**Kick-off: above-knee leg prosthesis with a microprocessor-controlled knee**

A rehabilitation firm lends legs to amputees who work on farms, sites and boats. Legs come back wet, gritty and knocked about. They are serviced, given a new socket and lent again. It wants 1,000 complete legs a year.

**What the wearer needs**
- Body weight up to 150 kg, with a push-off of 1,770 N on the forefoot.
- At least 120 N m of controlled braking at the knee, from straight to 90°, for stairs and for sitting down.
- At least 120° of bend, for kneeling and for cars.
- Four days of normal use on one charge. With a flat battery, the wearer must still walk stiffly and sit down safely.
- When seated, the wearer must be able to turn the lower leg aside by hand, to change shoes.
- The complete leg weighs no more than 4.0 kg.
- IP68: it is worn in showers, harbours and mud.

**What it must fit**
- The reference wearer's sound knee is 490 mm above the floor, and the shoe takes a 250 mm foot. Other heights must be possible from the same parts.
- The clinics' fittings: four-sided pyramids held by four M8 set screws, 34 mm tube, and socket plates with four M6 screws on a 36 mm square.

**Service**
Whatever takes the knocks outside must come off without tools. The clinics have hex keys and no presses.

**Cost and our own limits**
The aim is a works cost of €5,000 a leg, socket included. We are a precision metalworking and moulding firm. We have no composites shop, and nobody to carve and laminate over one-off plaster casts. Please plan round both.

# The design

**What has to be braked**

A wearer of 150 kg puts about 1,500 N through the leg when standing. The harder case is sitting down: 120 N m at 90° of bend. A motor at the knee could resist that, but it would need a large reducer and would draw current whenever it held. The knee only has to resist, since the hip can swing the shin. So I choose oil. A rotary vane would be compact, but its corners are hard to seal at high pressure. A straight cylinder takes bought ring seals.

The damper stands in the shin, between a pin on the knee head and a pivot 178 mm below the knee axis. Its bore is 24 mm, so the piston has 452 mm². Relief valves open at 250 bar, which limits the push to 452 × 25 = 11.3 kN. The upper pin sits on an arm of 26 mm, raised 24° to the rear. With a level arm, the dead centre would fall at 90°, exactly where the wearer sits down. The rise moves it to 114°. At 90° the lever is still 12.2 mm, giving 11.3 kN × 12.2 mm = 138 N m. Raising the arm to 50° would move the dead centre further, but would need 47 mm of stroke instead of 38, and the closed damper has only 152 mm between its pins.

The rod's volume needs somewhere to go. A sprung piston of 12 mm in a side chamber moves 38.1 × (10/12)² = 26.4 mm for it. Its travel is 44.2 mm, and the rest takes the oil's expansion.

**Two valves, and a flat battery**

Bending and straightening need separate resistances within one step, so each has its own valve. On-off solenoids couldn't grade the resistance. I use two 6 mm rotary spools, each turned 96° by a bought 12 mm gear motor. At 1,100°/s that takes 0.09 s.

A torsion spring turns each spool home. Nine turns of 0.7 mm wire on a 9.6 mm mean diameter give about 8 N mm per radian. Wound up by 135°, that is about 20 N mm at rest, against an estimated drag of 8, or 13 after a long dwell. At the far stop the spring gives 34 N mm. With drag, the motor needs 42 N mm. That is just over its 40 N mm rating and well under its 100 N mm peak, and the flexion valve needs it only during swing.

At rest the extension valve is open, and the flexion valve passes oil only through a groove of 0.14 mm². In stance, 75 N m makes about 66 bar. That drives some 12 ml/s through the groove, so the knee yields at about 60°/s. This is also the normal stance setting, so standing and sitting cost no motor current. I estimate 310 mAh a day. A 2 Ah cell used to 85 % lasts 2,000 × 0.85 / 310 = 5.5 days.

**Carrying 11 kN round the knee**

Braking pushes the head up and the shin down. A 12 mm shaft of hardened bearing steel runs in two needle bearings, so that the hip swings the shin with little friction. It slides into the head, since the clinics couldn't press it out. An M3 set screw bears on a flat and locks it; sealant round the screw keeps water from the needles. From the damper, each bearing sees up to 5.7 kN. The damper pins are 8 mm and run in PTFE-lined bushes, two of 10 mm at each end: 11,300 / (8 × 20) = 71 MPa.

The frame is a curved shell with 3.5 mm walls. Milled from solid 7075 it would be mostly chips, which the cost aim rules out. I have it investment-cast in A356-T6, with stock in its seats, then bore the tube clamp's seat and mill the cheeks. The bearing seats need a better alloy, so they lie in a milled 7075 yoke, bonded into the frame. Four 10 mm pins back the adhesive. The load acts 15 mm behind their middle, so without adhesive each rear pin would take about 5.2 kN: 5,200 / 77.6 = 67 MPa in shear, and about 220 MPa of pressure in the casting. That is high for A356, so the adhesive has to share the load. Its share must be worked out before release, or the casting thickened there and its pins lengthened.

When straight, the head's nose lands on a polyurethane pad and then on metal. At 135°, rubber stops touch just before two steel spurs land on the yoke.

The head and foot adapter are forged in stainless 420, then milled and hardened, because their pyramids have narrow necks. The receivers, whose set screws spread them, are of titanium grade 5.

**Turning the leg aside**

A joint at the ankle would turn only the foot. I put it above the knee, so that the whole lower leg turns. A steel rotor runs between bronze washers in a titanium cup, under an M44 ring nut, which resists the prying of the knee moment. A sprung pin locks it. I allow 30 N m of twist, which is 1.5 kN at 20 mm radius and 96 MPa in a 4.46 mm pin.

**A socket without plaster, a foot still without carbon**

Each socket fits one wearer. Printing it in PA12 from a scan needs no cast and no mould. The print is then sealed to make it airtight, since suction holds the limb. A screwed-in push valve lets air in for removal.

A bought carbon foot would be lighter and softer, but I expect it to take too much of the €5,000. I bend two leaves from stainless 420 and harden them. The forefoot leaf is 6.35 mm thick and 52 mm wide at its root. With 1,770 N on the ball, 106 mm ahead, it sees 1,770 × 106 / 349 = 540 MPa. Near the toes the lever is about 138 mm, giving 700 MPa. Its width tapers as the moment falls. A rubber wedge cushions the heel. But steel makes the leg too heavy, and the weight is a need where the €5,000 is an aim, so a carbon foot must come after all.

**Covers, leads and water**

At 1,000 a year, moulds pay for the covers. The soft TPU protector is moulded as two halves, each drawn sideways, and welded up the front. It opens at the back, where two clasps with fingernail grooves close it.

The board and cell lie in a sealed case in the front of the frame, under a metal lid that squeezes a 2 mm foam gasket to 1.45 mm. Four leads leave it through a slit rubber seal. The damper's leads cross near its lower pivot, where it moves least, and no lead crosses the knee. Water that enters the open frame leaves by a 4 mm drain.

**Building it and opening it again**

The damper is built first, filled under vacuum and closed. The clamp, sleeves, electronics case and yoke go into the frame. The leads are plugged in before the lid closes. Then the damper goes down into the frame, the head follows, and the shaft slides in and is locked by its set screw. Rotation joint and socket, then tube and foot follow, and the protector comes last. For service the protector comes off by hand. The damper's pins are held by screws in their ends, so they come out with a hex key. A 34 mm tube, 182 mm long here, sets the height and is cut for each wearer.

**Against the memo**

- 120 N m to 90°: met by calculation, with 138 N m at 90°, the lowest value in that range. The strength of the whole path at 11.3 kN is to be tested, and the needle bearings' static rating confirmed.
- 120° of bend: missed for kneeling. The model bends to 135°, to be checked again with the raised arm, but the brake fades beyond 90° and vanishes at 114°. In deep kneeling, the other leg or the hands must take the weight. A wearer could drop there, so the arm must rise to 50°, which puts the dead centre at 140°, past the stop, and leaves 116 N m at 120° and 30 at 135°; the longer damper and the room for its raised pin have to be worked out. At full bend that pin lies 26 × (sin 21° + sin 5°) = 11.6 mm further back, and the socket plate only just clears the damper as it is. The model that follows has neither this raised arm nor the other changes named below, and can't be released without them.
- 150 kg, and 1,770 N on the forefoot: stresses calculated for the forefoot leaf only; the printed socket and the pyramids' necks are still to be calculated, and fatigue life to be tested. The steel forefoot is much stiffer than a carbon one. The carbon foot that replaces it must be rated for both loads.
- Four days: 5.5 days by estimate, to be tested.
- Flat battery: provided for by springs and bypass, but safe sitting isn't shown. At 90° the lever is half as long, so 75 N m bends the knee at about 180°/s. The raised arm has 21.8 mm there; the groove must be sized anew with it, then tested.
- Turning aside: met. At 90° the calf rises 56 mm above the knee axis, and the socket begins at 72. With the shin turned, deep bends can bring the calf against the socket, and a corner of the socket plate against the damper; the leg then carries no weight, but those corners must still be buffered or cut back.
- 4.0 kg: missed. I estimate 4.5 kg. The cast frame, steel foot leaves and steel pyramids are the reason. A bought carbon foot must replace the steel leaves; its saving and its price are still open. What is then left over must come out of the walls of protector and frame, though not round the frame's pins, where the casting is highly pressed already.
- IP68: to be tested, at a depth and time the firm has yet to name. Salt water pits hardened 420, so the bare head, rotor, steel pins and foot adapter need a coating or a better steel. The socket's four anchor screws rely on sealant to hold suction.
- Knee height and foot: met, 489 mm and 249 mm. The tube allows other heights.
- Clinic fittings: met in size, missed in strength. The receivers' lips come close to yield at the set screws' full torque of 15 N m, so that must not be exceeded. A split lip would mean a fall, so the lips must be thickened; by how much has to be worked out.
- Cover off without tools: missed for the charging pad, which lies open in the protector's back, glued to the frame, and for the radio's cover above it, held by a hex screw; both need a hand fastening. The protector opens by hand, and a thumb screw holds the damper's finned plate, which stands in its open back. The screw sits on a tongue, 12 mm below the plate's edge: higher up, its head would strike the socket at full bend. It also clamps the motor cover, which its sealant holds while the plate is off. Since the plate is held at one end only, its contact for heat is to be tested.
- Hex keys, no presses: missed for the needle cups and the damper's bushes, which are pressed in: may worn ones come back to our works? The ring nut and the damper's gland need a pin spanner: may we supply it? The knee's shaft slides out by hand; its set screw is reached from above, once the rotation joint is off. The lid over the cell has hex screws. Lifting the damper out past the head is to be tested.
- €5,000: not costed. The cast frame, printed socket, bought motors and the shared parts of the two valves serve it; the bought carbon foot works against it.

design.py (build123d, millimetres) builds the pieces and their assembly, and ends with product, the parts list, where each made piece names the folder of its shop programs. Its other words: bodies: what moves as one, the first standing still; joins: how the copies of a body hold; joints: a tree, each at 0 in the pose drawn; after: joints that move first; holds_by: the pair that keeps a setting, or hand, or load; lifted: off the floor for this move; stops: copies that meet at the end of a range; loops: pins that close a linkage; springs: their two ends; cables: drawn only; order: each copy with the way it comes from, and how far; show: about six seconds of the product at work; stands: false if it is held, hung or bolted down; mounted: what a wall, door or bench holds; carries: the load of its use; yearly: how many are made in a year; spec: the ratings, loads, sizes and flows of such a product; drives: what moves each axis; tools: tool points with their payload. Part 1 of 4:

FILE: design.py
"""Above-knee prosthesis with a microprocessor-controlled hydraulic knee.


Heights are measured from the knee's datum; those of head and yoke from the knee axis, those of the damper from its lower pivot, those of the foot from the sole."""
import functools
import math

from build123d import *


# ---- Axes
KNEE_Z = 495  # the knee's datum above the sole
AXIS_Z = -6  # the knee axis, under the protector
THIGH_Y = 5  # the knee's pyramid stands ahead of that axis, so that the socket clears the damper at full bend
FLEXION = 135
TURNED = 175
ARM = 26  # knee axis to upper damper pivot
ARM_RISE = 24  # the arm rises to the rear, so that the damper still brakes in sitting down; for that stroke the rod eye stands a little high
PIN_Y, PIN_Z = -ARM * math.cos(math.radians(ARM_RISE)), ARM * math.sin(math.radians(ARM_RISE))
PIVOT_DROP = 178  # knee axis to lower damper pivot
PIVOT_Z = AXIS_Z - PIVOT_DROP
DAMPER_L = math.hypot(PIN_Y, PIVOT_DROP + PIN_Z)
DAMPER_LEAN = math.degrees(math.atan2(-PIN_Y, PIVOT_DROP + PIN_Z))
STROKE = DAMPER_L - (PIVOT_DROP - ARM)
VALVE_TURN, VALVE_SHUT, VALVE_STAIRS = 96, 20, 40  # from stop to stop; where the flexion valve locks the knee, and where it brakes on stairs

# ---- Modular pyramid and receiver, the standard of all leg prostheses; z = 0 is the flat of the dome
DOME_R, DOME_FLAT_R, DOME_FOOT_R = 25, 11.5, 19
DOME_CENTRE = -math.sqrt(DOME_R**2 - DOME_FLAT_R**2)
PYRAMID_NECK, PYRAMID_H, PYRAMID_FLANK, PYRAMID_D, PYRAMID_ROOT_R = 11, 11, 14, 21, 1.5
RECEIVER_BORE, RECEIVER_LIP = 19, -1.8
RECEIVER_W, RECEIVER_R, RECEIVER_H = 19.6, 4, 12.2  # its pocket widens like the pyramid, and leaves it 7 degrees of tilt each way
SET_SCREW, SET_SCREW_Z = 8, 7
KNEE_DOME, ROTOR_DOME, ANKLE_DOME = 16, 42, -404

SOCKET_ROWS = [(66, -35, 44, -38, 38.5), (69, -38, 50, -43, 39.5), (74, -40, 53, -46, 40), (83, -42, 55, -51, 40), (93, -47, 61, -58, 40), (111, -54, 69, -68, 40.5), (139, -60, 76, -77, 45),
               (167, -66, 82, -84, 53), (195, -74, 86, -89, 62), (212, -78, 88, -92, 66), (260, -87, 91, -96, 74), (330, -95, 92, -98, 80)]
SOCKET_WALL, SOCKET_FLOOR = 5, 5
BRIM_WALL = 3.8  # the wall thins toward the brim, where the bending moment has run out
BRIM = [(110, 256), (35, 262, 90), (-45, 316, 70), (-110, 322)]  # low at the crotch, high at the hip
LINER_WALL, LINER_CUFF, LINER_END, LINER_TOP, LINER_GAP, LINER_LIP, LINER_SQUEEZE = 2.8, 2, 79.5, 250, 1, 175, 0.6  # its wall thins toward the cuff
PLATE_W, PLATE_R, PLATE_HOLES, PLATE_TURN = 50, 7, 36, -22  # four-hole socket plate, M6 on a 36 mm square
ADAPTER_Z, ADAPTER_T, COLLAR_D = 49.5, 6, 44
SPACER_T, SPACER_BORE, SPACER_BLEND, FLANGE_T, FLANGE_D, FLANGE_SHIFT, FLANGE_BEVEL = 7, 35, 2.3, 3.5, 74, 3, 1.5
ANCHOR_W, ANCHOR_T, ANCHOR_BEVEL = 50, 8.5, 1.2
AIR_AT, AIR_AZIMUTH, AIR_DIP = (39.5, -64.5, 118), 30, 16  # the push valve
AIR_FLANGE_D, AIR_SPIGOT_D, AIR_THREAD, AIR_BODY_D, AIR_H, AIR_BUTTON_D, AIR_TRAVEL = 46, 32, 26, 38, 12, 14, 1.5
AIR_INSIDE, AIR_FLOOR, AIR_SLOT_L, AIR_SLOT_W, AIR_SLOT_DEPTH = -4, 3.5, 13, 3.2, 1
POPPET_ROOM_D, VENT_R, VENT_D, VENT_L, VENT_WAY_D, VENT_GROOVE_D, VENT_GROOVE_W = 13, 9.4, 3.5, 5, 2.5, 21.4, 2  # the one-way valve beside the poppet

# ---- Rotation adapter
CUP_D, CUP_TAPER, CUP_RING_Z, CUP_TOP, CUP_FLOOR = 50, 8, 26, 41, 28
NOSE_ANGLE, NOSE_W, NOSE_END, NOSE_BLEND = 158, 18, 34.6, 8  # the cone sweeps out into the nose's underside
CUP_EDGE_Z = CUP_RING_Z - 1
SPOT_D, SPOT_REACH = 10.5, 13.4  # the scallops round its set screws
ROTOR_D, ROTOR_T, ROTOR_NECK, THRUST_T = 40, 7, 30, 0.3
TOP_THREAD, TOP_PITCH, TOP_PLATE_T, TOP_SKIRT, TOP_SPIGOT_L, CUP_RIM_D = 44, 0.75, 3.55, 0.5, 0.75, 50.7
ROTOR_Z = CUP_FLOOR + THRUST_T
TOP_PLATE_Z = ROTOR_Z + ROTOR_T + THRUST_T + 0.05
LOCK_Z, LOCK_D, LOCK_TRAVEL, LOCK_BORE_END, LOCK_L = 32.2, 4.5, 3, -2, 11
LOCK_TIP, STEM_TIP = ROTOR_D / 2 - 0.06, ROTOR_D / 2 + 0.1 + LOCK_TRAVEL
BUTTON_W, BUTTON_H, BUTTON_FLOOR, BUTTON_END, BUTTON_SLOPE, BUTTON_Z = 15, 12.8, 25, 52, 14, 33.5
BUTTON_ROOM, BUTTON_SEAT, STEM_Y = (11, 9.4), 48.5, LOCK_Z - BUTTON_Z
GATE_POCKET_D, GATE_SINK = 4.8, 0.6  # the button's gate is milled off below its sliding face, and that wall is thicker by as much
STEM_FLAT = 1.35
BUTTON_PINS, BUTTON_PIN_D = [(30.4, s * BUTTON_W / 2) for s in (-1, 1)], 2

# ---- Knee head, bearings and stops
HEAD_HALF, HUB_R, HEAD_TOP, FORK_HALF, FORK_BACK = 22.4, 17, 10, 12.2, -9.5
LUG_BACK, LUG_FRONT, LUG_LOW, LUG_TOP = -33, -16, -5.5, 18
HEAD_DOME, PEDESTAL_R, HUB_CORE = KNEE_DOME - AXIS_Z, 17, 9.5  # the dome stands on a pedestal; between the lugs the hub is only a core round the shaft
TOE_HALF, TOE_END, TOE_Z = 10, 40, 2  # the nose that lands on the extension pad
SHAFT_D, SHAFT_HALF, SHAFT_SEAT, SHAFT_SCREW_X, SHAFT_FLAT = 12, 33.3, 12.01, 18.7, 5.6  # it slides into the head, where a set screw from above bears on its flat
RING_SEAT_D, RING_SEAT_DEPTH, WASHER_D, WASHER_T = 20.4, 1, 17, 1.2  # thrust washer and O-ring lie in each side of the head
PIN_D, PIN_SCREW, PIN_TAP, PIN_RECESS, PIN_RECESS_D, UPPER_PIN_L, LOWER_PIN_L = 8, 5, 7.3, 3, 10, 39, 63.2
SLEEVE_D, SLEEVE_BORE, SLEEVE_L = 15.94, 8.03, 11.4  # before hard anodising, which takes 0.025 from each fit
NEEDLE_OD, NEEDLE_L, NEEDLE_WALL, NEEDLE_SEAT, NEEDLE_LIP = 16, 10, 0.5, 15.97, 0.9  # HN1210, with its tighter seat for light alloy
MAGNET_ID, MAGNET_OD, MAGNET_T, MAGNET_START, MAGNET_ARC = 23, 31, 1.5, 80, 210  # its front end lies so many degrees ahead of straight down
YOKE_IN, YOKE_OUT, BOSS_R, BOSS_END, YOKE_LOW, YOKE_LEAD_IN = 22.7, 29.5, 10.5, 35, -36, 0.5
CAST_ROOM, HORN_Z = 0.6, AXIS_Z - 5.5  # the least room between the yoke and the frame as cast; the rear end of its cradles
YOKE_PINS, YOKE_PIN_D, YOKE_PIN_L, YOKE_SCREW, YOKE_SCREW_D, YOKE_SCREW_X = [(2, -27), (28, -8)], 10, 9.6, (23, -26), 4, 32.6  # y and z, in each cheek
BAR_BACK, BAR_POCKET, BAR_FRONT, BAR_LOW, BAR_RIB, BAR_LAND, STOP_Z = 20, 34.5, 46, -8, -14, -17, 4
PAD_W, PAD_L, PAD_T, PAD_R, PAD_Y, PAD_PROUD, PAD_BULGE = 16, 15, 3, 2.5, 30.5, 0.5, 0.8
HALL_D, HALL_L, HALL_ANGLES = 5, 4, (20, 65)  # half a pole apart, ahead of straight down
STOP_W, STOP_X, STOP_SCREW_Y, STOP_BACK, STOP_REACH, STOP_PROUD = 9, 17.5, -25, -31.5, 27.5, 1
SPUR_REACH, SPUR_LAND, SPUR_TIP, SPUR_GAP, SPUR_RELIEF = 23, 2.5, 2.3, 0.3, 2  # a spur under each side of the hub lands on the yoke at full bend, ahead of the rubber stop
CUTTER_R, DEEP_R = 3.3, 5  # corners that the small and the long end mill leave
CORNER_R = 1  # inside corners of the moulded covers

# ---- Frame, inside: z, half width, rear, front, corner radius; under the protector
FRAME_ROWS = [(-246, 20.1, 20.1, 20.1, 19.9), (-232, 20.3, 20.6, 20.3, 19.9), (-215, 21.3, 24.7, 22, 19.8), (-200, 23.8, 28.7, 25.5, 19), (-185, 26.6, 32.7, 30, 17.5), (-170, 28, 36.7, 34.3, 15.5),
              (-155, 28.2, 40.5, 36.5, 14.3), (-125, 28.5, 44, 39.5, 14), (-90, 28.85, 45, 43, 14), (-55, 29.2, 45.5, 46.5, 14), (-25, 29.5, 46, 49, 14), (12, 29.87, 46.5, 49.6, 14)]
FRAME_WALL = 3.5
FRAME_EDGE = [(-60, -137), (-40, -134), (-32, -98), (-11.5, -64, 40), (-4.5, -50, 30), (-11.5, AXIS_Z - 6), (-11.5, AXIS_Z + 8), (34, AXIS_Z + 8, 8), (60, AXIS_Z - 20)]
CLAMP_D, CLAMP_LOW, CLAMP_COLLAR_D, CLAMP_WEB, CLAMP_SLIT = 40, -264, 41.4, -200, 2
FRAME_LOW = FRAME_ROWS[0][0]
MOUTH_D, MOUTH_STOCK, MOUTH_TOP, MOUTH_RUN_OUT = CLAMP_D + 0.1, 0.6, -230, 4  # the seat of the tube clamp is cast small and bored
SEAT_HALF, SEAT_STOCK, SEAT_LOW, SEAT_R = YOKE_OUT + 0.1, 0.4, AXIS_Z + YOKE_LOW - 1, 7.2  # the cheeks are cast thick and milled inside for the yoke
DRAIN_D, DRAIN_AT = 4, (0, -25.3, -227.5)  # at the lowest point of the room round the tube clamp, under the protector
CLAMP_SHOULDER = FRAME_LOW - 0.3  # a glue line, so that the lower pin alone sets the clamp's height
PINCH_Y, PINCH_Z, PINCH_HALF, EAR_IN, EAR_R = -24, -256, 9, 10.2, 10

# ---- Protector: z, half width, x and y of the rear crease, front, fullness. Below the cheeks
PROTECTOR_ROWS = [(-270, 23.2, 21.2, -22, 24.5, 2.2), (-250, 27.5, 24, -26, 28.3, 2.2), (-235, 31.3, 26.5, -27, 30.5, 2.2), (-216, 36, 29, -28, 34, 2.2), (-197, 41, 32, -30.5, 39, 2.2),
                  (-179, 45.5, 34.5, -33.5, 44, 2.3), (-160, 49, 36, -36, 48, 2.4), (-141, 51.3, 36.5, -38, 50.5, 2.4), (-122, 52, 37, -37, 52.5, 2.5), (-104, 51, 38, -31, 54, 2.6), (-85, 48, 38.5, -22, 55.5, 2.9),
                  (-66, 43, 38.2, -13, 57, 3.5), (-54, 39.8, 38, -8, 57.5, 4.1), (-30, 38.9, 37.7, -10, 58, 4.5), (-8, 38.6, 37.4, -14, 57.5, 4.5), (6, 38.2, 37, -11.5, 54, 4.3), (18, 37.4, 36.2, -6, 49, 4)]
# its rear panel: z, y at the seam, crown over 26 mm, wall
PANEL_ROWS = [(-272, -33, 2.6, 3.4), (-257, -39.5, 2.6, 4.6), (-235, -41.5, 2.6, 4.6), (-226, -38, 2.3, 3.4), (-216, -38.5, 2.3, 3.4), (-157, -55.5, 2.3, 4.6), (-131, -56, 2.3, 4.6),
              (-120, -50.5, 2.3, 3.4), (-98, -38.5, 1.5, 3.6), (-64, -17.5, 0.7, 3.6), (-50, -11.5, 0.5, 3.3), (-3, -19.5, 0.5, 3.3), (20, -9, 0.5, 3.3)]
PROTECTOR_WALL, PROTECTOR_TOP, PROTECTOR_LOW, SEAM = 3.2, 14.6, -268.3, 1.2
RIM_LEAN, CHEEK_TOP = 3, 15.2  # hem and cheeks' tops lean so much, since the mould's halves shut on each other there; the height of the latter at the seam
OPENING = [(24.5, 25), (24.5, -42, 60), (28.5, -74, 60), (28.5, -100, 25), (19, -116, 14), (-2, -117.5)]
CHEEK_PLATE = [(-30, 25), (-2, 25), (29.5, -23, 30), (34, -56, 6), (-2, -56, 4), (-8, -47), (-30, -47)]
# facets sunk into the rear panel: z, x where the bevel starts, x where it runs out, depth
FACETS = [[(-46, 24, 28, 0.1), (-56, 25.5, 31.5, 1.6), (-74, 28, 34.5, 1.8), (-97, 28, 35, 1.8), (-110, 23.5, 34, 1.8), (-119, 16, 30, 1.3), (-130, 19, 25, 0.1)],
          [(-157.2, 1, 7, 0.1), (-159.5, 10, 17, 0.6), (-164, 20, 26, 0.8), (-172, 24, 29, 0.6), (-184, 25, 29, 0.1)],  # it arches over the charging pad
          [(-217, 21, 23, 0.1), (-225, 19, 22, 0.9), (-234, 15.5, 18, 0.1)], [(-258, 16, 17.5, 0.1), (-269, 17.5, 21, 1.2)]]
RIBS = (-84, -138, -218)
CLASP_L, CLASP_W, CLASP_T, CLASP_PEGS, CLASP_Z = 30, 12, 2.2, 19, (-143.5, -244.5)
PEG_D, PEG_L, BARB_D, BARB_L, BARB_RAMP, NAIL_L, NAIL_H = 4, 2.5, 4.7, 2.2, 0.6, 2.5, 1.1
COIL_AT, COIL_TILT, COIL_D, COIL_FACE_D, COIL_H, COIL_HOLE, COIL_BASE_T = (0, -36, -186.7), 15, 44, 35, 11.3, 47, 1.6

# ---- Damper
BORE, BORE_LOW, BARREL_D, BARREL_LOW, BARREL_TOP = 24, 46, 32, 42, 132.5
GLAND_THREAD, GLAND_THREAD_L, GLAND_RUN_OUT, GLAND_LOW, GLAND_TOP = 27, 7, 1.5, 119, 137
GLAND_BORE, BORE_TOP = 25, 113.1  # the upper ports open into this wider part, so that they can't cut the piston's ring
ROD_D, ROD_CHROME, ROD_THREAD, ROD_NECK, ROD_NECK_R, ROD_WAY_D = 10, 0.01, 8, 6.6, 0.5, 1.5  # its studs are M8 x 1
PISTON_Z, PISTON_L, PISTON_PILOT, PISTON_NOSE_D, PISTON_NOSE_L = 106.5, 11, 3, 11, 17
GLIDE_ROOT, GLIDE_W = 19.1, 2.2  # the light groove for a PTFE piston seal
EYE_HALF, EYE_R, EYE_DROP, EYE_BLOCK = 12, 7.5, 14, 8
STEM_HALF, STEM_R = 10, 8
BUSH_L, BUSH_PROUD = 10, 0.1  # the bushes stand proud, so that no aluminium rubs
BLOCK_LOW, BLOCK_LEFT, BLOCK_RIGHT, BLOCK_BACK, BLOCK_FLAT = 48, -17, 19, -27, -14.5
SHOULDER = ((-15, 131), (BLOCK_BACK, 124))  # y, z of the slope above the finned plate
BLEND_Z, BLEND_SLOPE, BLEND_R, BLEND_END = 130.6, 0.45, 1.6, 34  # the block falls away from the barrel in a cone, which meets that slope in an arch
FLARE = ((16, BARREL_TOP), (26.6, 104))  # x, z of the slope above the balancing chamber
SPOOL_D, SPOOL_PLAY, SPOOL_X, SPOOL_Y, SPOOL_WAIST, SPINDLE_D = 6, 0.016, 6.5, -20, 3.6, 3
LANDS = {"flexion": (64.5, 76), "extension": (108, 119)}  # each spool fits its bore only here
SPOOL_NOSE = 0.9  # above the land; the end of the bore stops it, so that the notches stay on the middle of their port
PASSAGE_D, PASSAGE_TOP, SPOOL_WAY_D = 5, 118, 6.2  # the bore above the flexion spool, and that below the extension spool's land
SLOT_W, SLOT_FLOOR, SLOT_REST, CROSS_D, CROSS_OFF, BALANCE_D = 2.4, 1.6, -22, 2, 2.6, 1.2
NOTCH_W, NOTCH_END, NOTCH_SLOPE = 0.4, 49, 0.014  # the notch ends so many degrees from its slot, and deepens by so much a degree
BYPASS_D, BYPASS_DEPTH, BYPASS_REST = 0.8, 0.26, 119  # a round groove of 0.14 mm2, which faces the port while the flexion valve is at rest
VALVE_HUB_D, VALVE_HUB_L, VALVE_COLLAR_D, VALVE_COLLAR_L, VALVE_ROOM_D = 8, 8.5, 10.6, 1.5, 10.9
VALVE_FLAT = VALVE_HUB_D / 2 + 0.05  # on the collar, where the set screw's hole starts
DRIVER_D, DRIVER_SLOT, TANG_T, TANG_Z, TANG_L = 6, 1.6, 1.45, 58.7, 2
SPOOL_GLAND_D, SPOOL_GLAND_L, SPOOL_GLAND_TOP, SPOOL_SEAL_D, SPOOL_SEAL_W = 9, 5, 64, 4.75, 1.4
VALVE_PIN_D, VALVE_PIN_L, VALVE_PIN_R = 1.5, 4, 3.35
RETURN_WIRE, RETURN_R, RETURN_TURNS, RETURN_PITCH, RETURN_BEND, RETURN_LEG, RETURN_FREE = 0.7, 4.8, 9, 0.72, 1, 1.4, 135
PORT_D, PORT_PLUG_D, PORT_LOW, PORT_HIGH = 3.5, 5, 68, 115
GALLERY_D, GALLERY_PLUG_D, GALLERY_Z, LINK_X, PLUG_L = 3, 4, 101, 15.5, 3.5
CHECK_L, CHECK_Y = 5, -16.8
RELIEF_AT, RELIEF_Z, RELIEF_L, RELIEF_INLET_Z, RELIEF_MOUTH, RELIEF_WAY_D = (LINK_X, -17.5), 67, 12, 63, 29.5, 2.5
TANK_AT, TANK_D, TANK_OUT_R, TANK_LOW, TANK_TOP, TANK_THREAD, TANK_PLUG_L = (18.6, -6.5), 12, 8, 12, 102.7, 14, 5
TANK_LEAD, TANK_LEAD_ANGLE = 0.5, 15  # the lead-in for the balancing piston's O-ring runs from the thread's core to the bore, ISO 3601-2
TANK_LEAD_L = TANK_LEAD / math.tan(math.radians(TANK_LEAD_ANGLE))
BALANCER_Z, BALANCER_L, BALANCER_GUIDE, BALANCER_RING_Z = 90, 8, 4, 3.5
BALANCER_RANGE = [BALANCER_Z + BALANCER_L - TANK_TOP, 39.5]  # the rod's volume, and the oil's from -10 to 90 degrees C
MOTOR_D, MOTOR_FLATS, MOTOR_L, MOTOR_PILOT, MOTOR_SHAFT_D, MOTOR_SHAFT_L, MOTOR_HOLES, MOTOR_PLATE_T = 12, 10.4, 33, 4, 3, 11, 9, 1.52
DOWELS, DOWEL_D, DOWEL_L, SLIP, DOWEL_FLOAT = [(0, -24.6), (-14.4, -17.6)], 2, 5, 0.02, 0.2  # pressed into the block; the motor plate has a hole for the first and a slot for the second
MOTOR_PLATE_SCREWS = [(s * 14.6, -23.7) for s in (1, -1)]
MOTOR_Z = BLOCK_LOW - MOTOR_PLATE_T
FIN_W, FIN_LOW, FIN_TOP, FIN_T, FIN_SLOTS, FIN_PITCH, FIN_SLOT_W, FIN_SLOT_DEPTH, FIN_SLOT_LOW = 36, 86.5, 124, 4, 9, 3.4, 1.6, 2.8, 98
COVER_WALL, COVER_LOW, COVER_FRONT, COVER_SCREW_Z, MOTOR_LEADS = 1.6, 10, -13.5, 74.5, [(1.4, -15.8), (-1.4, -15.8)]
GAUGE_Z, OIL_SENSOR_AT = 17, (-4, 36)  # x, z
RADIO_AT, RADIO_L, RADIO_W, RADIO_H, RADIO_SCREW = (-13.5, 89), 36, 17, 9, 22  # y, z of its middle

# ---- Electronics; z = 0 is the floor that lies on the frame's front wall, y runs up
CASE_W, CASE_L, CASE_H, CASE_R, CASE_WALL, CASE_AT = 39.6, 126, 11, 4, 1.5, (0, 42.23, -95)
CASE_TILT = math.degrees(math.atan(0.1))
BOARD_W, BOARD_L, BOARD_T, BOARD_Y, BOARD_Z = 34, 58, 1.6, -31, 4.5
BOARD_R, BOARD_SCREW_HOLE = 2, 2.4
BOARD_HOLES = [(14, 25.5), (13.5, -16.3), (-13.5, -25.5)]
# keyed side-entry JST sockets, 3 high at most when mated, under a lid 6.3 above the board; each opens toward the nearer end, and no two have the same series and number of poles
SOCKETS = {"damper": (-1.3, -22.5), "tube": (12.4, -23.5), "angle sensor": (-12.7, 23), "cell": (-4.8, 22), "vibrator": (2.1, 23), "coil": (8, 22)}
SERIES = {"damper": "SH", "tube": "SUR", "angle sensor": "SUR", "cell": "SH", "vibrator": "SUR", "coil": "SH"}
PLUG_REACH = {"SH": 3.5, "SUR": 2.5}  # from a socket's middle to where the wires leave its plug
CELL_W, CELL_L, CELL_T, CELL_Y = 34, 52, 10, 34.5
VIBRATOR_AT = (8, 2.9)
CABLE_SLOT_W, CABLE_SLOT_Z, LEAD_D, LEAD_Z, SLIT = 27, 5.5, 1.4, 8.4, 0.2
LANES = {"angle sensor": (-11, LEAD_D), "damper": (-3, 3), "coil": (7, LEAD_D), "tube": (11, 2.4)}  # x and diameter of the leads in the cable seal
COUPLING_AT, COUPLING_W, COUPLING_H, COUPLING_L = (-25.3, 19, -65), 7.4, 12, 11  # the damper's plug and socket meet here, on the frame's left wall
TUBE_COUPLING_Z = -250
LID_SCREWS, LID_EAR_R, LID_EAR_H = [(x * 22.6, y) for x in (-1, 1) for y in (-36, 42)], 2.75, 5.15
LID_T, LID_GAP, GASKET_T, CELL_PAD_T = 1.52, 1.45, 2, 1.4  # both foams are squeezed by about 30 %

# ---- Sensor tube
TUBE_D, TUBE_BORE, TUBE_TOP, TUBE_LOW, RING_H = 34, 29, -203, -385, 4.5  # the 34 mm modular tube
RING_D, TRIM_W, TRIM_DEPTH = 34.6, 0.6, 0.3  # a fine groove runs round the ring, and round the damper's gland
SENSOR_D, SENSOR_SPIGOT, SENSOR_BORE, SENSOR_ROOT_R = 42, 32, 25, 1.2

# ---- Foot: z, heel, toe, half widths at the heel
FOOT_ROWS = [(0, -50, 170, 24, 22, 29, 36), (3, -56, 181, 29, 27, 33, 41), (9, -60, 187, 32, 30, 36, 44), (16, -61, 188, 32.5, 31.5, 36, 44), (22, -60, 181, 31.5, 32, 35, 42.5), (28, -58, 162, 29.5, 32, 34, 40),
             (38, -55, 130, 26, 31.5, 32, 35), (50, -52, 99, 23, 31, 31, 31), (62, -50, 76, 21.5, 32, 32, 28), (72, -50, 62, 21, 33, 33, 27), (79, -50, 57, 21, 33, 33, 27)]
CUFF_ROWS = [(74, -42.5, 49.5, 14, 25.6, 25.6, 19.8), (82, -42.5, 48, 14, 25.6, 25.6, 19.8), (88, -35, 37, 16, 25, 25, 21.5), (95, -26, 26, 16.5, 24, 24, 22)]
SHELL_WALL, RIM_H, RIM_W, SOCK_T, SOCK_END = 2.8, 3, 6.5, 0.8, 150
TOE_GAPS = [(-17, 166), (-2, 167), (11, 163), (23, 153)]  # x and root of each
SOLE_Z = SHELL_WALL + SOCK_T + 0.1
POCKET_TOP, POCKET_WALL, HEEL_LIP, TOE_LIP = 9.8, 2.6, -41, 142  # a rib in the shell holds the heel spring all round, and laps over both its ends
# springs: straight, bend angle, straight ... along the underside, from the rear end
KEEL_T, KEEL_R, KEEL_START, KEEL_BEND = 6.35, 40, -30, 45
HEEL_T, HEEL_R, HEEL_START, HEEL_END = 2.66, 25, -48, 162
HEEL_PATH = [48, 5, 34, -10, 34, 5, 86]
ANKLE_Z, ANKLE_BASE_T, ANKLE_W, ANKLE_BACK, ANKLE_BOLT_Y, ANKLE_THREAD_L = KNEE_Z + ANKLE_DOME, 19.5, 39, -22, -12, 9.5
ANKLE_POCKET_W, ANKLE_POCKET_Y, ANKLE_POCKET_DEPTH = 28, (-5, 9), 10  # for lightness
ANKLE_BOLTS = [(x, ANKLE_BOLT_Y) for x in (-8, 8)]  # at the rear, where the spring is hardly bent
KEEL_Z = ANKLE_Z - ANKLE_BASE_T - KEEL_T
KEEL_SLOPE = (KEEL_Z - SOLE_Z - HEEL_T - (2 * KEEL_R + KEEL_T) * (1 - math.cos(math.radians(KEEL_BEND)))) / math.sin(math.radians(KEEL_BEND))
KEEL_PATH = [42, -KEEL_BEND, KEEL_SLOPE, KEEL_BEND, 30]
KEEL_EDGE = [(15, KEEL_START, 10), (26, 4, 30), (26, 14, 40), (16.7, 86, 60), (11.5, 110, 40), (11.5, 131, 8)]  # its width follows the bending moment
HEEL_PLAN = [(20, HEEL_START, 19), (20, -6, 40), (14, 20, 40), (14, 58, 40), (29, 102, 40), (28, 138, 20), (8, HEEL_END, 12), (-28, HEEL_END, 12), (-34, 120, 60), (-30, 98, 40), (-14, 58, 40), (-14, 20, 40), (-20, -6, 40),
             (-20, HEEL_START, 19)]
SPRING_BOLTS = [(-7, 122), (7, 122)]
WEDGE_W, WEDGE_L, WEDGE_ENDS, WEDGE_NOTCH = 32, 26, (-28, 2), (14, 8.6)

PITCH = {1.6: 0.35, 2: 0.4, 2.5: 0.45, 3: 0.5, 4: 0.7, 5: 0.8, 6: 1, 8: 1.25}
CUT, COMMON = Mode.SUBTRACT, Mode.INTERSECT
ON_BASE = (Align.CENTER, Align.CENTER, Align.MIN)


# ---- Sketching aids
def outline(points, plane=Plane.XY):
    """A face through the corners (u, v); a third number rounds that corner."""
    at, corners = [Vector(*p[:2]) for p in points], []
    for k, p in enumerate(points):
        if len(p) < 3 or not p[2]:
            corners.append([at[k]])
            continue
        a, b = (at[k - 1] - at[k]).normalized(), (at[(k + 1) % len(at)] - at[k]).normalized()
        half = math.acos(a.dot(b)) / 2
        leg = p[2] / math.tan(half)
        corners.append([at[k] + a * leg, at[k] + (a + b).normalized() * (p[2] / math.sin(half) - p[2]), at[k] + b * leg])
    edges = []
    for this, following in zip(corners, corners[1:] + corners[:1]):
        if len(this) == 3:
            edges.append(Edge.make_three_point_arc(*this))
        if (this[-1] - following[0]).length > 1e-6:
            edges.append(Edge.make_line(this[-1], following[0]))
    face = Face(Wire(edges))
    return plane.from_local_coords(face if face.normal_at().Z > 0 else -face)


def half_section(*points):
    """A turned outline (radius, z), to be revolved about Z."""
    return outline(points, Plane.XZ)


def mirrored(points):
    """The corners of a right half, followed by those of the left."""
    return [*points, *[(-p[0], *p[1:]) for p in reversed(points) if p[0]]]


def prism(points, plane, start, end):
    """The outline drawn out along the plane's normal."""
    return Solid.extrude(outline(points, plane.offset(start)), plane.z_dir * (end - start))


def peg(d, length, at, along=(0, 0, 1)):
    return Solid.make_cylinder(d / 2, length, Plane(at, z_dir=along))


def drilled(d, depth, at, along, tap=False):
    """A blind hole with its drill point; a tapped one is drilled three pitches deeper at the core size."""
    r, end = ((d - PITCH[d]) / 2, depth + 3 * PITCH[d]) if tap else (d / 2, depth)
    thread = [(d / 2, 0), (d / 2, depth), (r, depth)] if tap else [(r, 0)]
    return Solid.revolve(half_section((0, 0), *thread, (r, end), (0, end + 0.6 * r)), 360, Axis.Z).moved(Plane(at, z_dir=along).location)


def countersunk(d, clear, depth, at, along, proud=0):
    """Clearance hole for an ISO 10642 screw; in a curved face its cone runs on outward by proud."""
    head = 1.12 * d + 0.03
    return Solid.revolve(half_section((0, -proud), (head + proud, -proud), (clear / 2, head - clear / 2), (clear / 2, depth), (0, depth)), 360, Axis.Z).moved(Plane(at, z_dir=along).location)


def polar(r, degrees, z=0):
    return Vector(r * math.cos(math.radians(degrees)), r * math.sin(math.radians(degrees)), z)


def eased(rows, count):
    """Rows at even steps, on curves that pass through the given ones and never overshoot them."""
    steps = [math.hypot(b[0] - a[0], 0.5 * max(abs(v - u) for u, v in zip(a[1:], b[1:]))) for a, b in zip(rows, rows[1:])]
    rates = [[(v - u) / h for u, v in zip(a, b)] for a, b, h in zip(rows, rows[1:], steps)]
    slopes = [rates[0], *([2 * p * q / (p + q) if p * q > 0 else 0 for p, q in zip(a, b)] for a, b in zip(rates, rates[1:])), rates[-1]]
    out = []
    for i in range(count):
        s, k = i * sum(steps) / (count - 1), 0
        while k < len(steps) - 1 and s > steps[k]:
            s, k = s - steps[k], k + 1
        t, h = s / steps[k], steps[k]
        out.append([(1 + 2 * t) * (1 - t) ** 2 * a + t * (1 - t) ** 2 * h * p + t * t * (3 - 2 * t) * b + t * t * (t - 1) * h * q for a, b, p, q in zip(rows[k], rows[k + 1], slopes[k], slopes[k + 1])])
    return out


def shifted(rows, wall, signs):
    """The rows of a parallel surface: each size moves by its sign times the wall, and more where it slopes."""
    near = [(rows[max(k - 1, 0)], rows[min(k + 1, len(rows) - 1)]) for k in range(len(rows))]
    return [[r[0], *(r[i] + s * wall * math.hypot(1, (b[i] - a[i]) / (b[0] - a[0])) for i, s in enumerate(signs, 1))] for r, (a, b) in zip(rows, near)]


def between(rows, low, high):
    """The rows from one height to another."""
    def at(z):
        a, b = next(((a, b) for a, b in zip(rows, rows[1:]) if z <= b[0]), rows[-2:])
        return [u + (v - u) * (z - a[0]) / (b[0] - a[0]) for u, v in zip(a, b)]
    return [at(low), *(r for r in rows if low + 2 < r[0] < high - 2), at(high)]


def skin(rows, section, count):
    return Solid.make_loft([section(*row) for row in eased(rows, count)])


def loop(points, z):
    return Wire([Edge.make_spline([Vector(x, y, z) for x, y in points], periodic=True, parameters=list(range(len(points) + 1)))])


# ---- Socket
def socket_section(z, left, right, front, back):
    full = lambda v: math.copysign(abs(v) ** 0.93, v)
    turns = [math.radians(90 + 30 * k) for k in range(12)]
    return loop([((left + right) / 2 + (right - left) / 2 * full(math.cos(t)), (front + back) / 2 + (back - front) / 2 * full(math.sin(t))) for t in turns], z)


def socket_rows(inset):
    return shifted(eased(SOCKET_ROWS, 26), inset, (1, -1, 1, -1))


AIR_PLANE = Plane(AIR_AT, z_dir=polar(math.cos(math.radians(AIR_DIP)), AIR_AZIMUTH - 90, -math.sin(math.radians(AIR_DIP))))
PLATE_CORNERS = [(x * PLATE_HOLES / 2, y * PLATE_HOLES / 2) for x in (-1, 1) for y in (-1, 1)]
SOCKET_Z = SOCKET_ROWS[0][0]


def anchor_pocket():
    with BuildPart() as pocket:
        with BuildSketch():
            RectangleRounded(ANCHOR_W + 0.4, ANCHOR_W + 0.4, PLATE_R + 0.2)
        extrude(amount=ANCHOR_T + 40)
        fillet(faces().sort_by(Axis.Z)[0].edges(), 2)
    return pocket.part


def make_socket():
    """A one-off, shaped to the wearer."""
    floor, brim = SOCKET_Z + SOCKET_FLOOR, shifted(SOCKET_ROWS[-2:], SOCKET_WALL - BRIM_WALL, (1, -1, 1, -1))
    with BuildPart() as socket:
        add(Solid.make_loft([socket_section(*row) for row in [*eased(SOCKET_ROWS[:4], 7)[:-1], *eased(SOCKET_ROWS[3:-2] + brim, 24)]]))
        add(peg(AIR_FLANGE_D + 1, 9, AIR_AT, -AIR_PLANE.z_dir))  # flat for the valve
        add(peg(AIR_FLANGE_D + 1, 5, AIR_AT, AIR_PLANE.z_dir), mode=CUT)
        add(skin(between(socket_rows(SOCKET_WALL), floor + ANCHOR_T, 334), socket_section, 24), mode=CUT)
        add(prism([*BRIM, (-110, 350), (110, 350)], Plane.XZ, -120, 120), mode=CUT)
        add(peg(AIR_SPIGOT_D + 0.3, 14, AIR_PLANE.origin + AIR_PLANE.z_dir, -AIR_PLANE.z_dir), mode=CUT)
        add(anchor_pocket().rotate(Axis.Z, PLATE_TURN).translate((0, 0, floor)), mode=CUT)
        add([peg(6.6, SOCKET_FLOOR, Vector(*p, SOCKET_Z).rotate(Axis.Z, PLATE_TURN)) for p in PLATE_CORNERS], mode=CUT)
    return socket.part


@functools.cache
def liner_bodies():
    """Outside, with the sealing lip that meets the socket's wall, and inside."""
    gap = SOCKET_WALL + LINER_GAP
    def rows(inset, low, high):
        cup = lambda z: 16 * max(0, 1 - (z - low) / 22) ** 2  # the rounded end
        return [[z, l + cup(z), r - cup(z), f + cup(z), b - cup(z)] for z, l, r, f, b in eased(between(socket_rows(inset), low, high), 22)]
    ring = lambda z, inset: between(socket_rows(inset), z, z + 9)[0]
    low, high, crest = LINER_LIP - 5, LINER_LIP + 5, SOCKET_WALL - LINER_SQUEEZE
    cup, cuff = eased(between(rows(gap, LINER_END, LINER_TOP), LINER_END, low)[:-1] + [ring(low, gap)], 14), eased(between(socket_rows(gap), high, LINER_TOP), 8)
    lip = [cup[-1], ring(LINER_LIP - 1, crest), ring(LINER_LIP + 1, crest), cuff[0]]
    lofts = [Solid.make_loft([socket_section(*row) for row in part], ruled=part is lip) for part in (cup, lip, cuff)]
    ends = [loft.faces().filter_by(GeomType.PLANE).sort_by(Axis.Z)[end] for loft, end in ((lofts[0], 0), (lofts[2], -1))]
    outside = Solid(Shell([*ends, *(face for loft in lofts for face in loft.faces() if face.geom_type != GeomType.PLANE)]))
    thinner = lambda z: (LINER_WALL - LINER_CUFF) * (z - LINER_END) / (LINER_TOP - LINER_END)
    inside = [[z, l - thinner(z), r + thinner(z), f - thinner(z), b + thinner(z)] for z, l, r, f, b in rows(gap + LINER_WALL, LINER_END + LINER_WALL, LINER_TOP + 1)]
    return outside, skin(inside, socket_section, 20)


def make_liner():
    outside, inside = liner_bodies()
    with BuildPart() as liner:
        add(outside)
        add(inside, mode=CUT)
    return liner.part


# ---- Frame
def frame_section(z, half, rear, front, radius, draft=0):
    side = [(half - draft * rear, -rear, radius), *([(half, 0)] if draft else []), (half - draft * front, front, radius)]
    return outline(mirrored(side), Plane.XY.offset(z)).outer_wire()


@functools.cache
def frame_outside():
    return skin(shifted(FRAME_ROWS, FRAME_WALL, (1, 1, 1, 0.8)), functools.partial(frame_section, draft=0.016), 24)


@functools.cache
def frame_inside():
    """As cast, with stock in its mouth and on its cheeks."""
    half = MOUTH_D / 2 - MOUTH_STOCK
    mouth = [(z, half, half, half, half - 0.2) for z in (FRAME_LOW - 2, MOUTH_TOP)]
    shin = [(z, min(half, SEAT_HALF - SEAT_STOCK), *rest) for z, half, *rest in between(FRAME_ROWS, MOUTH_TOP + MOUTH_RUN_OUT, 14)]
    return Solid.make_loft([frame_section(*row) for row in mouth + shin], ruled=True)


def frame_trim():
    """What is left off above the rim: the rear opening, the top, and the cradles of the yoke's bosses."""
    cradle = BOSS_R + CAST_ROOM
    above = [(-12, 15), (-12, HORN_Z), (-9, HORN_Z), (0, AXIS_Z), (cradle, AXIS_Z), (cradle + 0.4, 15)]
    return prism([*FRAME_EDGE, (60, 20), (-60, 20)], Plane.YZ, -40, 40).fuse(prism(above, Plane.YZ, -40, 40), peg(2 * cradle, 80, (-40, 0, AXIS_Z), (1, 0, 0)))


COIL_PLANE = Plane(COIL_AT, x_dir=(1, 0, 0), z_dir=(0, -math.cos(math.radians(COIL_TILT)), -math.sin(math.radians(COIL_TILT))))
# Diameter, start, direction, depth. Each of the reamed holes goes through both walls in line: one for the pivot sleeves, two for the yoke's pins.
FRAME_BORES = [(d, Vector(-35, y, AXIS_Z + z), Vector(1, 0, 0), 70) for d, (y, z) in ((round(SLEEVE_D), (0, -PIVOT_DROP)), *((YOKE_PIN_D, at) for at in YOKE_PINS))]
FRAME_HOLES = [(d, Vector(at), -COIL_PLANE.z_dir, 6) for d, at in ((7, COIL_AT), (DRAIN_D, DRAIN_AT))]  # for the spigot of the charging pad, and the drain
YOKE_SEAT = mirrored([(SEAT_HALF, -30), (SEAT_HALF, BAR_POCKET + SEAT_R, SEAT_R)])
YOKE_SCREWS = [(Vector(s * YOKE_SCREW_X, *YOKE_SCREW) + (0, 0, AXIS_Z), Vector(-s, 0, 0)) for s in (1, -1)]


def make_frame():
    with BuildPart() as frame:
        add(frame_outside())
        add(frame_inside(), mode=CUT)
        add(frame_trim(), mode=CUT)
        add(peg(MOUTH_D, MOUTH_TOP + MOUTH_RUN_OUT - FRAME_LOW, (0, 0, FRAME_LOW)), mode=CUT)
        add(prism(YOKE_SEAT, Plane.XY, SEAT_LOW, 20), mode=CUT)
        add([peg(d, depth + 1, at - along, along) for d, at, along, depth in FRAME_BORES + FRAME_HOLES], mode=CUT)
        add([countersunk(YOKE_SCREW_D, YOKE_SCREW_D + 0.5, 5, at, along, proud=1) for at, along in YOKE_SCREWS], mode=CUT)
    return frame.part


# ---- Protector
def protector_section(z, half, crease_x, crease_y, front, full):
    """The right half: rear facet, flank and front facet."""
    mid = crease_y + 0.3 * (front - crease_y)
    rear = [(half - (half - crease_x) * t * t, mid + (crease_y - mid) * t) for t in (1, 0.66, 0.33, 0)]
    fore = [(half * u, mid + (front - 0.7 - mid) * (1 - u**full) ** (1 / full)) for u in (0.45, 0.6, 0.74)]
    side = [(half * (1 - v**full) ** (1 / full), mid + (front - 0.7 - mid) * v) for v in (0.2, 0.4, 0.58)]
    flank = [Vector(*p, z) for p in (*rear, *side, *reversed(fore))]
    corners = [flank[-1], Vector(-1, front, z), Vector(-1, crease_y - 24, z), Vector(crease_x - 14.3, crease_y - 22, z), flank[0]]
    return Wire([Edge.make_spline(flank, parameters=[0, 1, 2, 3, 4.2, 5.4, 6.6, 8, 8.8, 9.6]), *(Edge.make_line(a, b) for a, b in zip(corners, corners[1:]))])

def panel(inside):
    """All that lies in front of the crowned rear panel."""
    def section(z, y, crown, wall):
        y += wall * inside
        corners = [Vector(x, v, z) for x, v in ((60, y + crown * 5.3), (60, 80), (-60, 80), (-60, y + crown * 5.3))]
        return Wire([Edge.make_three_point_arc(corners[-1], (0, y, z), corners[0]), *(Edge.make_line(a, b) for a, b in zip(corners, corners[1:]))])
    return Solid.make_loft([section(*row) for row in PANEL_ROWS], ruled=True)


def facet(rows):
    """What is sunk into the rear panel, from the seam outward."""
    def section(z, start, end, depth):
        _, seam, crown, _ = between(PANEL_ROWS, z, z + 1)[0]
        y = lambda x: seam + crown * 5.3 * (x / 60) ** 2
        return outline([(-2, seam + depth), (start, y(start) + depth), (end + 1, y(end) - 0.3), (end + 1, seam - 6), (-2, seam - 6)], Plane.XY.offset(z)).outer_wire()
    return Solid.make_loft([section(*row) for row in rows], ruled=True)


def clasp_plane(z):
    """On the floor of a clasp's pocket, facing out."""
    a, b = next((a, b) for a, b in zip(PANEL_ROWS, PANEL_ROWS[1:]) if z < b[0])
    slope = (b[1] - a[1]) / (b[0] - a[0])
    return Plane((0, a[1] + slope * (z - a[0]), z), x_dir=(1, 0, 0), z_dir=(0, -1, slope)).offset(-CLASP_T)


@functools.cache
def protector_bodies():
    """The right half as a solid, all that is hollowed out of it, and what is sunk into its rear panel: the facets and the pockets of the clasps."""
    body = skin(PROTECTOR_ROWS, protector_section, 25)
    with BuildPart() as solid:
        add(body)
        add(body.rotate(Axis.Y, -1.5).translate((1.3, 0.2, 0)) & prism(CHEEK_PLATE, Plane.YZ, 25, 50))  # raised plate on the cheek
        add(panel(False), mode=COMMON)
        add(prism([(0, PROTECTOR_LOW), (60, PROTECTOR_LOW + 60 * math.tan(math.radians(RIM_LEAN))), (60, PROTECTOR_TOP - 1.4), (0, PROTECTOR_TOP + 2)], Plane.XZ, -80, 80), mode=COMMON)
        add(prism([(-40, 20), (-40, CHEEK_TOP), (32, CHEEK_TOP), (37.3, 20)], Plane.YZ, -5, 60).rotate(Axis.Y, RIM_LEAN).rotate(Axis.Z, RIM_LEAN / 2), mode=CUT)  # the knee cap stands above the cheeks
    with BuildPart() as room:
        rows = [[z, w, x, y + 1, f, n] for z, w, x, y, f, n in shifted(PROTECTOR_ROWS, PROTECTOR_WALL, (-1, -1, 0, -1, 0))]
        add(skin(rows, protector_section, 25))
        add(panel(True), mode=COMMON)
        add(prism([(-0.5, -269.5), (60, -269.5), (60, BOSS_R), (-0.5, BOSS_R + 1.5)], Plane.XZ, -80, 80), mode=COMMON)
        for z in RIBS:  # they bear on the frame
            add(prism([(8, z - 0.8), (60, z - 1.5), (60, z + 1.5), (8, z + 0.8)], Plane.XZ, -70, 15 if z > -120 else 70) - frame_outside(), mode=CUT)
        add(Solid.make_cone(BOSS_R + 1.5, BOSS_R + 0.5, 6.3, Plane((30, 0.8, AXIS_Z - 0.8), z_dir=(1, 0, 0))))  # room for the bearing cap
        add(prism([*OPENING, (-2, 25)], Plane.XZ, -2, 70))
        add(prism([(-2, 0), (24.5, 0), (24.5, 26, 6), (TOE_HALF + 2.5, 30.5, 3), (TOE_HALF + 1.5, TOE_END + 1, 3), (-2, TOE_END + 1.5)], Plane.XY, 5, 25))  # the head and its nose swing here
        add(peg(COIL_HOLE, 25, COIL_AT, COIL_PLANE.z_dir))
        add(prism([(-2, -70), (SEAM / 2, -70), (SEAM / 2, -10), (-2, -10)], Plane.XY, -275, -110))
    with BuildPart() as pockets:
        add([facet(rows) for rows in FACETS])
        for z in CLASP_Z:
            with BuildSketch(clasp_plane(z)):
                SlotOverall(CLASP_L + 1.4, CLASP_W + 1.4)
            extrude(amount=4, taper=-8)
            add(peg(PEG_D, 4, clasp_plane(z).from_local_coords((CLASP_PEGS / 2, 0, 0)), -clasp_plane(z).z_dir))
    return solid.part, room.part, pockets.part


@functools.cache
def make_protector_right():
    solid, room, pockets = protector_bodies()
    with BuildPart() as protector:
        add(solid)
        add(room, mode=CUT)
        add(pockets, mode=CUT)
    return protector.part


def make_protector_left():
    with BuildPart() as protector:
        add(make_protector_right())
        mirror(about=Plane.YZ, mode=Mode.REPLACE)
    return protector.part


def clasp_pegs():
    """Their barbs snap through the soft protector; they are ramped on both sides, so that a fingernail lifts the clasp off"""
    r, barb = PEG_D / 2 - 0.1, BARB_D / 2
    with BuildPart() as pegs:
        with GridLocations(CLASP_PEGS, 0, 2, 1):
            add(Solid.revolve(half_section((0, 0), (r, 0), (r, -PEG_L), (barb, -PEG_L - BARB_RAMP), (r - 0.1, -PEG_L - BARB_L), (0, -PEG_L - BARB_L)), 360, Axis.Z))
    return pegs.part


def nail_grooves():  # under both ends of a clasp
    end = CLASP_L / 2
    return [prism([(s * (end - NAIL_L), 0), (s * (end + 1), 0), (s * (end + 1), NAIL_H), (s * (end - NAIL_L + 0.5), NAIL_H)], Plane.XZ, -CLASP_W, CLASP_W) for s in (-1, 1)]


def make_clasp():
    with BuildPart() as clasp:
        with BuildSketch():
            SlotOverall(CLASP_L, CLASP_W)
        extrude(amount=CLASP_T, taper=3)
        fillet(faces().sort_by(Axis.Z)[-1].edges(), 0.7)
        add(nail_grooves(), mode=CUT)
        add(clasp_pegs())
        with GridLocations(CLASP_PEGS, 0, 2, 1), Locations((0, 0, -PEG_L - BARB_L)):
            Cone(0.8, 0.7, PEG_L + BARB_L, align=ON_BASE, mode=CUT)
    return clasp.part


# ---- Foot shell, rim and sock
def foot_points(z, heel, toe, at_heel, inner, outer, ball):
    """Round a right foot from the heel; the big toe lies at -x."""
    length = toe - heel
    fore = min(max((length - 110) / 130, 0), 1) ** 2
    y = lambda share: heel + share * length
    return [Vector(x, v, z) for x, v in ((0, heel), (0.62 * at_heel, y(0.035)), (at_heel, y(0.14)), (outer, y(0.42)), (ball - 3 * fore, y(0.72 - 0.03 * fore)), (0.56 * ball + 2 * fore, y(0.93 - 0.03 * fore)), (-14 * fore, toe),
                                         (-0.56 * ball - 13 * fore, y(0.93)), (-ball - 2 * fore, y(0.72)), (-inner, y(0.42)), (-at_heel, y(0.14)), (-0.62 * at_heel, y(0.035)))]


def foot_wire(points):
    """Outer and inner side, from heel to toe and back."""
    sides = ((points[:7], 1), (points[6:] + points[:1], -1))
    return Wire([Edge.make_spline(side, [Vector(s * abs(side[1].X - side[0].X), 0, 0), Vector(-s * abs(side[-1].X - side[-2].X), 0, 0)], parameters=[0, 1, 2.2, 4.4, 6.6, 8.2, 9.2], scale=False) for side, s in sides])


def foot_ring(z, inset=0, rows=FOOT_ROWS):
    """The points at that height, moved square to the skin by inset."""
    fine = eased(rows, 80)
    low, here, high = (foot_points(*between(fine, v, v + 9)[0]) for v in (max(z - 2, rows[0][0]), z, min(z + 2, rows[-1][0])))
    ring = []
    for k, p in enumerate(here):
        along = (here[(k + 1) % 12] - p).normalized() + (p - here[k - 1]).normalized() if k % 6 else Vector(1 - k / 3, 0, 0)
        inward, rise = Vector(-along.Y, along.X, 0).normalized(), high[k] - low[k]
        ring.append(p + inward * inset * math.hypot(1, inward.dot(rise) / rise.Z))
    return ring


def foot_body(heights, inset):
    return Solid.make_loft([foot_wire(foot_ring(z, inset)) for z in heights])


FOOT_TOP = FOOT_ROWS[-1][0]
FOOT_LEVELS = [12, 15, 18, 21, 24, 27, 30, 34, 38, 43, 48, 54, 60, 66, 72]


def toe_gaps(grow):
    return [prism([(x - 0.8 - grow, root - grow, 0.7 + grow), (x + 0.8 + grow, root - grow, 0.7 + grow), (x + 1.2 + grow, 200), (x - 1.2 - grow, 200)], Plane.XY, -1, 40) for x, root in TOE_GAPS]


def sole_pocket(inset):
    """The room of the heel spring in its sock: it slides into the toe slot, and snaps under the heel lip."""
    gap, floor = SOLE_Z - SHELL_WALL - inset, SHELL_WALL + inset
    with BuildPart() as pocket:
        with BuildSketch(Plane.XY.offset(floor)):
            add(outline(HEEL_PLAN))
            offset(amount=gap)
        extrude(amount=POCKET_TOP + inset + 0.5 - floor)
        roof = SOLE_Z + HEEL_T + gap
        add([prism([(lip, roof), (end, roof), (end, 20), (lip, 20)], Plane.YZ, -50, 50) for lip, end in ((HEEL_LIP + inset, -70), (TOE_LIP - inset, 200))], mode=CUT)
    return pocket.part


@functools.cache
def shell_bodies():
    rib = extrude(offset(outline(HEEL_PLAN), SOLE_Z - SHELL_WALL + POCKET_WALL), POCKET_TOP)
    hollow = foot_body([SHELL_WALL, 4.2, 6, 9, *FOOT_LEVELS, FOOT_TOP + 1], SHELL_WALL).cut(*toe_gaps(SHELL_WALL - 0.2), rib)
    return foot_body([0, 1.5, 3, 6, 9, *FOOT_LEVELS, FOOT_TOP], 0), hollow + sole_pocket(0)


def make_foot_shell():
    outside, inside = shell_bodies()
    with BuildPart() as shell:
        add(outside)
        add(inside, mode=CUT)
        add(toe_gaps(0), mode=CUT)
    return shell.part


def rim_body(*rows):
    return Solid.make_loft([foot_wire([Vector(p.X, p.Y, z) for p in foot_ring(FOOT_TOP, inset)]) for z, inset in rows], ruled=True)


def rim_opening():
    return rim_body((-3, RIM_W - 0.4), (RIM_H, RIM_W))


def make_shell_rim():
    with BuildPart() as rim:
        add(rim_body((0, 0), (RIM_H - 0.8, 0.1), (RIM_H, 0.9)))
        add(rim_body((-3, SHELL_WALL + 0.9), (0, SHELL_WALL + 0.5)))  # spigot in the shell
        add(rim_opening(), mode=CUT)
    return rim.part


def make_sock():
    """Knitted, with its cuff gathered round the tube's receiver; drawn as it would lie against the shell"""
    def body(inset, high):
        rings = [foot_ring(z, SHELL_WALL + 0.75 + inset) for z in (POCKET_TOP + inset, *FOOT_LEVELS[:-1], 70.5)]
        upper = Solid.make_loft([foot_wire(ring) for ring in rings + [foot_ring(z, inset - 0.05, CUFF_ROWS) for z in (75, 79, 83, 87, 91, high)]])
        return upper - prism([(SOCK_END - inset, 0), (220, 0), (220, 40), (SOCK_END - inset, 40)], Plane.YZ, -60, 60) + sole_pocket(inset)
    with BuildPart() as sock:
        add(body(0.05, CUFF_ROWS[-1][0]))
        add(body(0.05 + SOCK_T, CUFF_ROWS[-1][0] + 0.5), mode=CUT)
    return sock.part


# ---- Pyramids and receivers
def dome_z(r):
    return DOME_CENTRE + math.sqrt(DOME_R**2 - r * r)


def dome(foot, z, flat=DOME_FLAT_R):
    """The spherical seat, from the radius flat down to the radius foot."""
    a, b, c = ((r, 0, z + dome_z(r)) for r in (foot, (foot + flat) / 2, flat))
    corners = [c, (0, 0, c[2]), (0, 0, a[2]), a]
    return Solid.revolve(Face(Wire([Edge.make_three_point_arc(a, b, c), *(Edge.make_line(p, q) for p, q in zip(corners, corners[1:]))])), 360, Axis.Z)


def pyramid(z):
    """Its root is rounded, and reaches 1 into the dome."""
    neck, foot = PYRAMID_NECK / 2, PYRAMID_NECK / 2 + 2 * PYRAMID_ROOT_R
    side = mirrored([(foot, z - 1), (foot, z), (neck, z, PYRAMID_ROOT_R), (neck + PYRAMID_H * math.tan(math.radians(PYRAMID_FLANK)), z + PYRAMID_H)])
    with BuildPart() as core:
        add(prism(side, Plane.XZ, -20, 20))
        add(prism(side, Plane.YZ, -20, 20), mode=COMMON)
        add(peg(PYRAMID_D, PYRAMID_H + 1, (0, 0, z - 1)), mode=COMMON)
    return core.part


def set_screw_axes(z, reach):
    """For the four flanks: the point that lies reach out from where the screw bears, and the way in."""
    flank = math.radians(PYRAMID_FLANK)
    ways = [(k * 90, polar(-math.cos(flank), k * 90, math.sin(flank))) for k in range(4)]
    return [(polar(PYRAMID_NECK / 2 + SET_SCREW_Z * math.tan(flank), turn, z + SET_SCREW_Z) - way * reach, way) for turn, way in ways]


def receiver_seat(z, top):
    """What is turned out of a receiver."""
    return [dome(DOME_FOOT_R, z, RECEIVER_BORE / 2 - 1), peg(RECEIVER_BORE, top - z + 1, (0, 0, z - 1))]


def receiver_pocket(z):
    """What is milled and tapped: the room in which the pyramid tilts, and the four threads."""
    with BuildPart() as pocket:
        with BuildSketch(Plane.XY.offset(z)) as mouth:
            RectangleRounded(RECEIVER_W, RECEIVER_W, RECEIVER_R)
        extrude(amount=RECEIVER_H, taper=-PYRAMID_FLANK)
        extrude(mouth.sketch, RECEIVER_LIP)
    return [pocket.part, *(peg(SET_SCREW, 17, at, way) for at, way in set_screw_axes(z, 17))]


# ---- Push valve of the socket
def make_valve_seat():
    flange, spigot, bore = AIR_FLANGE_D / 2, AIR_SPIGOT_D / 2, AIR_THREAD / 2
    with BuildPart() as seat:
        revolve(half_section((bore, AIR_INSIDE), (spigot - 0.5, AIR_INSIDE), (spigot, AIR_INSIDE + 0.5), (spigot, 0), (flange, 0), (flange, 1.2), (flange - 0.8, 2), (bore + 2, 2), (bore + 2, 0.8), (bore, 0.8)), Axis.Z)
    return seat.part


def valve_body_blank():
    thread, rim, recess, groove, room = AIR_THREAD / 2, AIR_BODY_D / 2, AIR_BUTTON_D / 2 + 0.4, VENT_GROOVE_D / 2, POPPET_ROOM_D / 2
    with BuildPart() as blank:
        revolve(half_section((room, AIR_INSIDE), (thread - 0.7, AIR_INSIDE), (thread, AIR_INSIDE + 0.7), (thread, 0), (thread - 0.7, 0), (thread - 0.7, 2), (rim, 2), (rim, 5, 1.5), (15.5, 5), (14, AIR_H, 2.5),
                             (recess, AIR_H), (recess, AIR_FLOOR + VENT_GROOVE_W), (groove, AIR_FLOOR + VENT_GROOVE_W), (groove, AIR_FLOOR), (2.5, AIR_FLOOR), (2.5, 0.5), (room, 0.5)), Axis.Z)
    return blank.part


def make_valve_body():
    """Each stance blows the air out through the one-way valve, the groove and the gap round the button. The button lets air in, to take the leg off."""
    with BuildPart() as body:
        add(valve_body_blank())
        with BuildSketch(Plane.XY.offset(AIR_FLOOR)):  # the air passes here under the pressed button
            SlotOverall(AIR_SLOT_L, AIR_SLOT_W)
        extrude(amount=-AIR_SLOT_DEPTH, mode=CUT)
        add([peg(VENT_D, VENT_L, (0, VENT_R, AIR_INSIDE)), peg(VENT_WAY_D, AIR_FLOOR - AIR_INSIDE, (0, VENT_R, AIR_INSIDE))], mode=CUT)
    return body.part


def make_valve_button():
    head, top = AIR_BUTTON_D / 2, AIR_H + 0.6
    with BuildPart() as button:
        revolve(half_section((0, AIR_INSIDE), (1.2, AIR_INSIDE), (1.5, AIR_INSIDE + 0.3), (1.5, -1), (1.15, -1), (1.15, -0.1), (2.1, -0.1), (2.1, AIR_FLOOR + AIR_TRAVEL), (3.4, AIR_FLOOR + AIR_TRAVEL),
                             (3.4, 10.5), (head, 10.5), (head, top - 0.4), (head - 0.4, top), (0, top)), Axis.Z)
    return button.part


def make_valve_poppet():
    with BuildPart() as poppet:
        revolve(half_section((1.5, AIR_INSIDE), (5.7, AIR_INSIDE), (6, AIR_INSIDE + 0.3), (6, -0.7), (3.5, -0.7), (3.5, -0.1), (1.5, -0.1)), Axis.Z)
    return poppet.part


# ---- Socket adapter
def make_anchor():
    with BuildPart() as anchor:
        with BuildSketch():
            RectangleRounded(ANCHOR_W, ANCHOR_W, PLATE_R)
        extrude(amount=ANCHOR_T)
        chamfer(faces().sort_by(Axis.Z)[0].edges(), ANCHOR_BEVEL)
        Hole(11)
        add([countersunk(6, 6.6, ANCHOR_T, (*p, ANCHOR_T), (0, 0, -1)) for p in PLATE_CORNERS], mode=CUT)
    return anchor.part


def make_spacer_plate():
    with BuildPart() as spacer:
        with BuildSketch():
            RectangleRounded(PLATE_W + 1, PLATE_W + 1, PLATE_R)
        extrude(amount=SPACER_T)
        add(peg(2 * FLANGE_D, FLANGE_T, (0, 0, SPACER_T)))
        fillet(faces().filter_by(Plane.XY).sort_by(Axis.Z)[1].inner_wires()[0].edges(), SPACER_BLEND)
        rim, top = FLANGE_D / 2, SPACER_T + FLANGE_T
        flange = half_section((0, 0), (rim - FLANGE_BEVEL, 0), (rim - FLANGE_BEVEL, SPACER_T), (rim, SPACER_T + FLANGE_BEVEL), (rim, top), (0, top))
        add(Solid.revolve(flange, 360, Axis.Z).translate((0, -FLANGE_SHIFT, 0)), mode=COMMON)
        Hole(SPACER_BORE / 2)
        with Locations(*PLATE_CORNERS):
            Hole(3.3)
    return spacer.part


def socket_adapter_blank():
    collar, lip, top = COLLAR_D / 2, ROTOR_DOME + RECEIVER_LIP, ADAPTER_Z + ADAPTER_T
    with BuildPart() as blank:
        revolve(half_section((0, lip), (15.5, lip), (collar, lip + 2), (collar, ADAPTER_Z), (24.5, ADAPTER_Z), (33, top - 1), (33, top), (0, top)), Axis.Z)  # the bevelled corners clear the damper at full bend
        add(receiver_seat(ROTOR_DOME, top + 1), mode=CUT)
    return blank.part
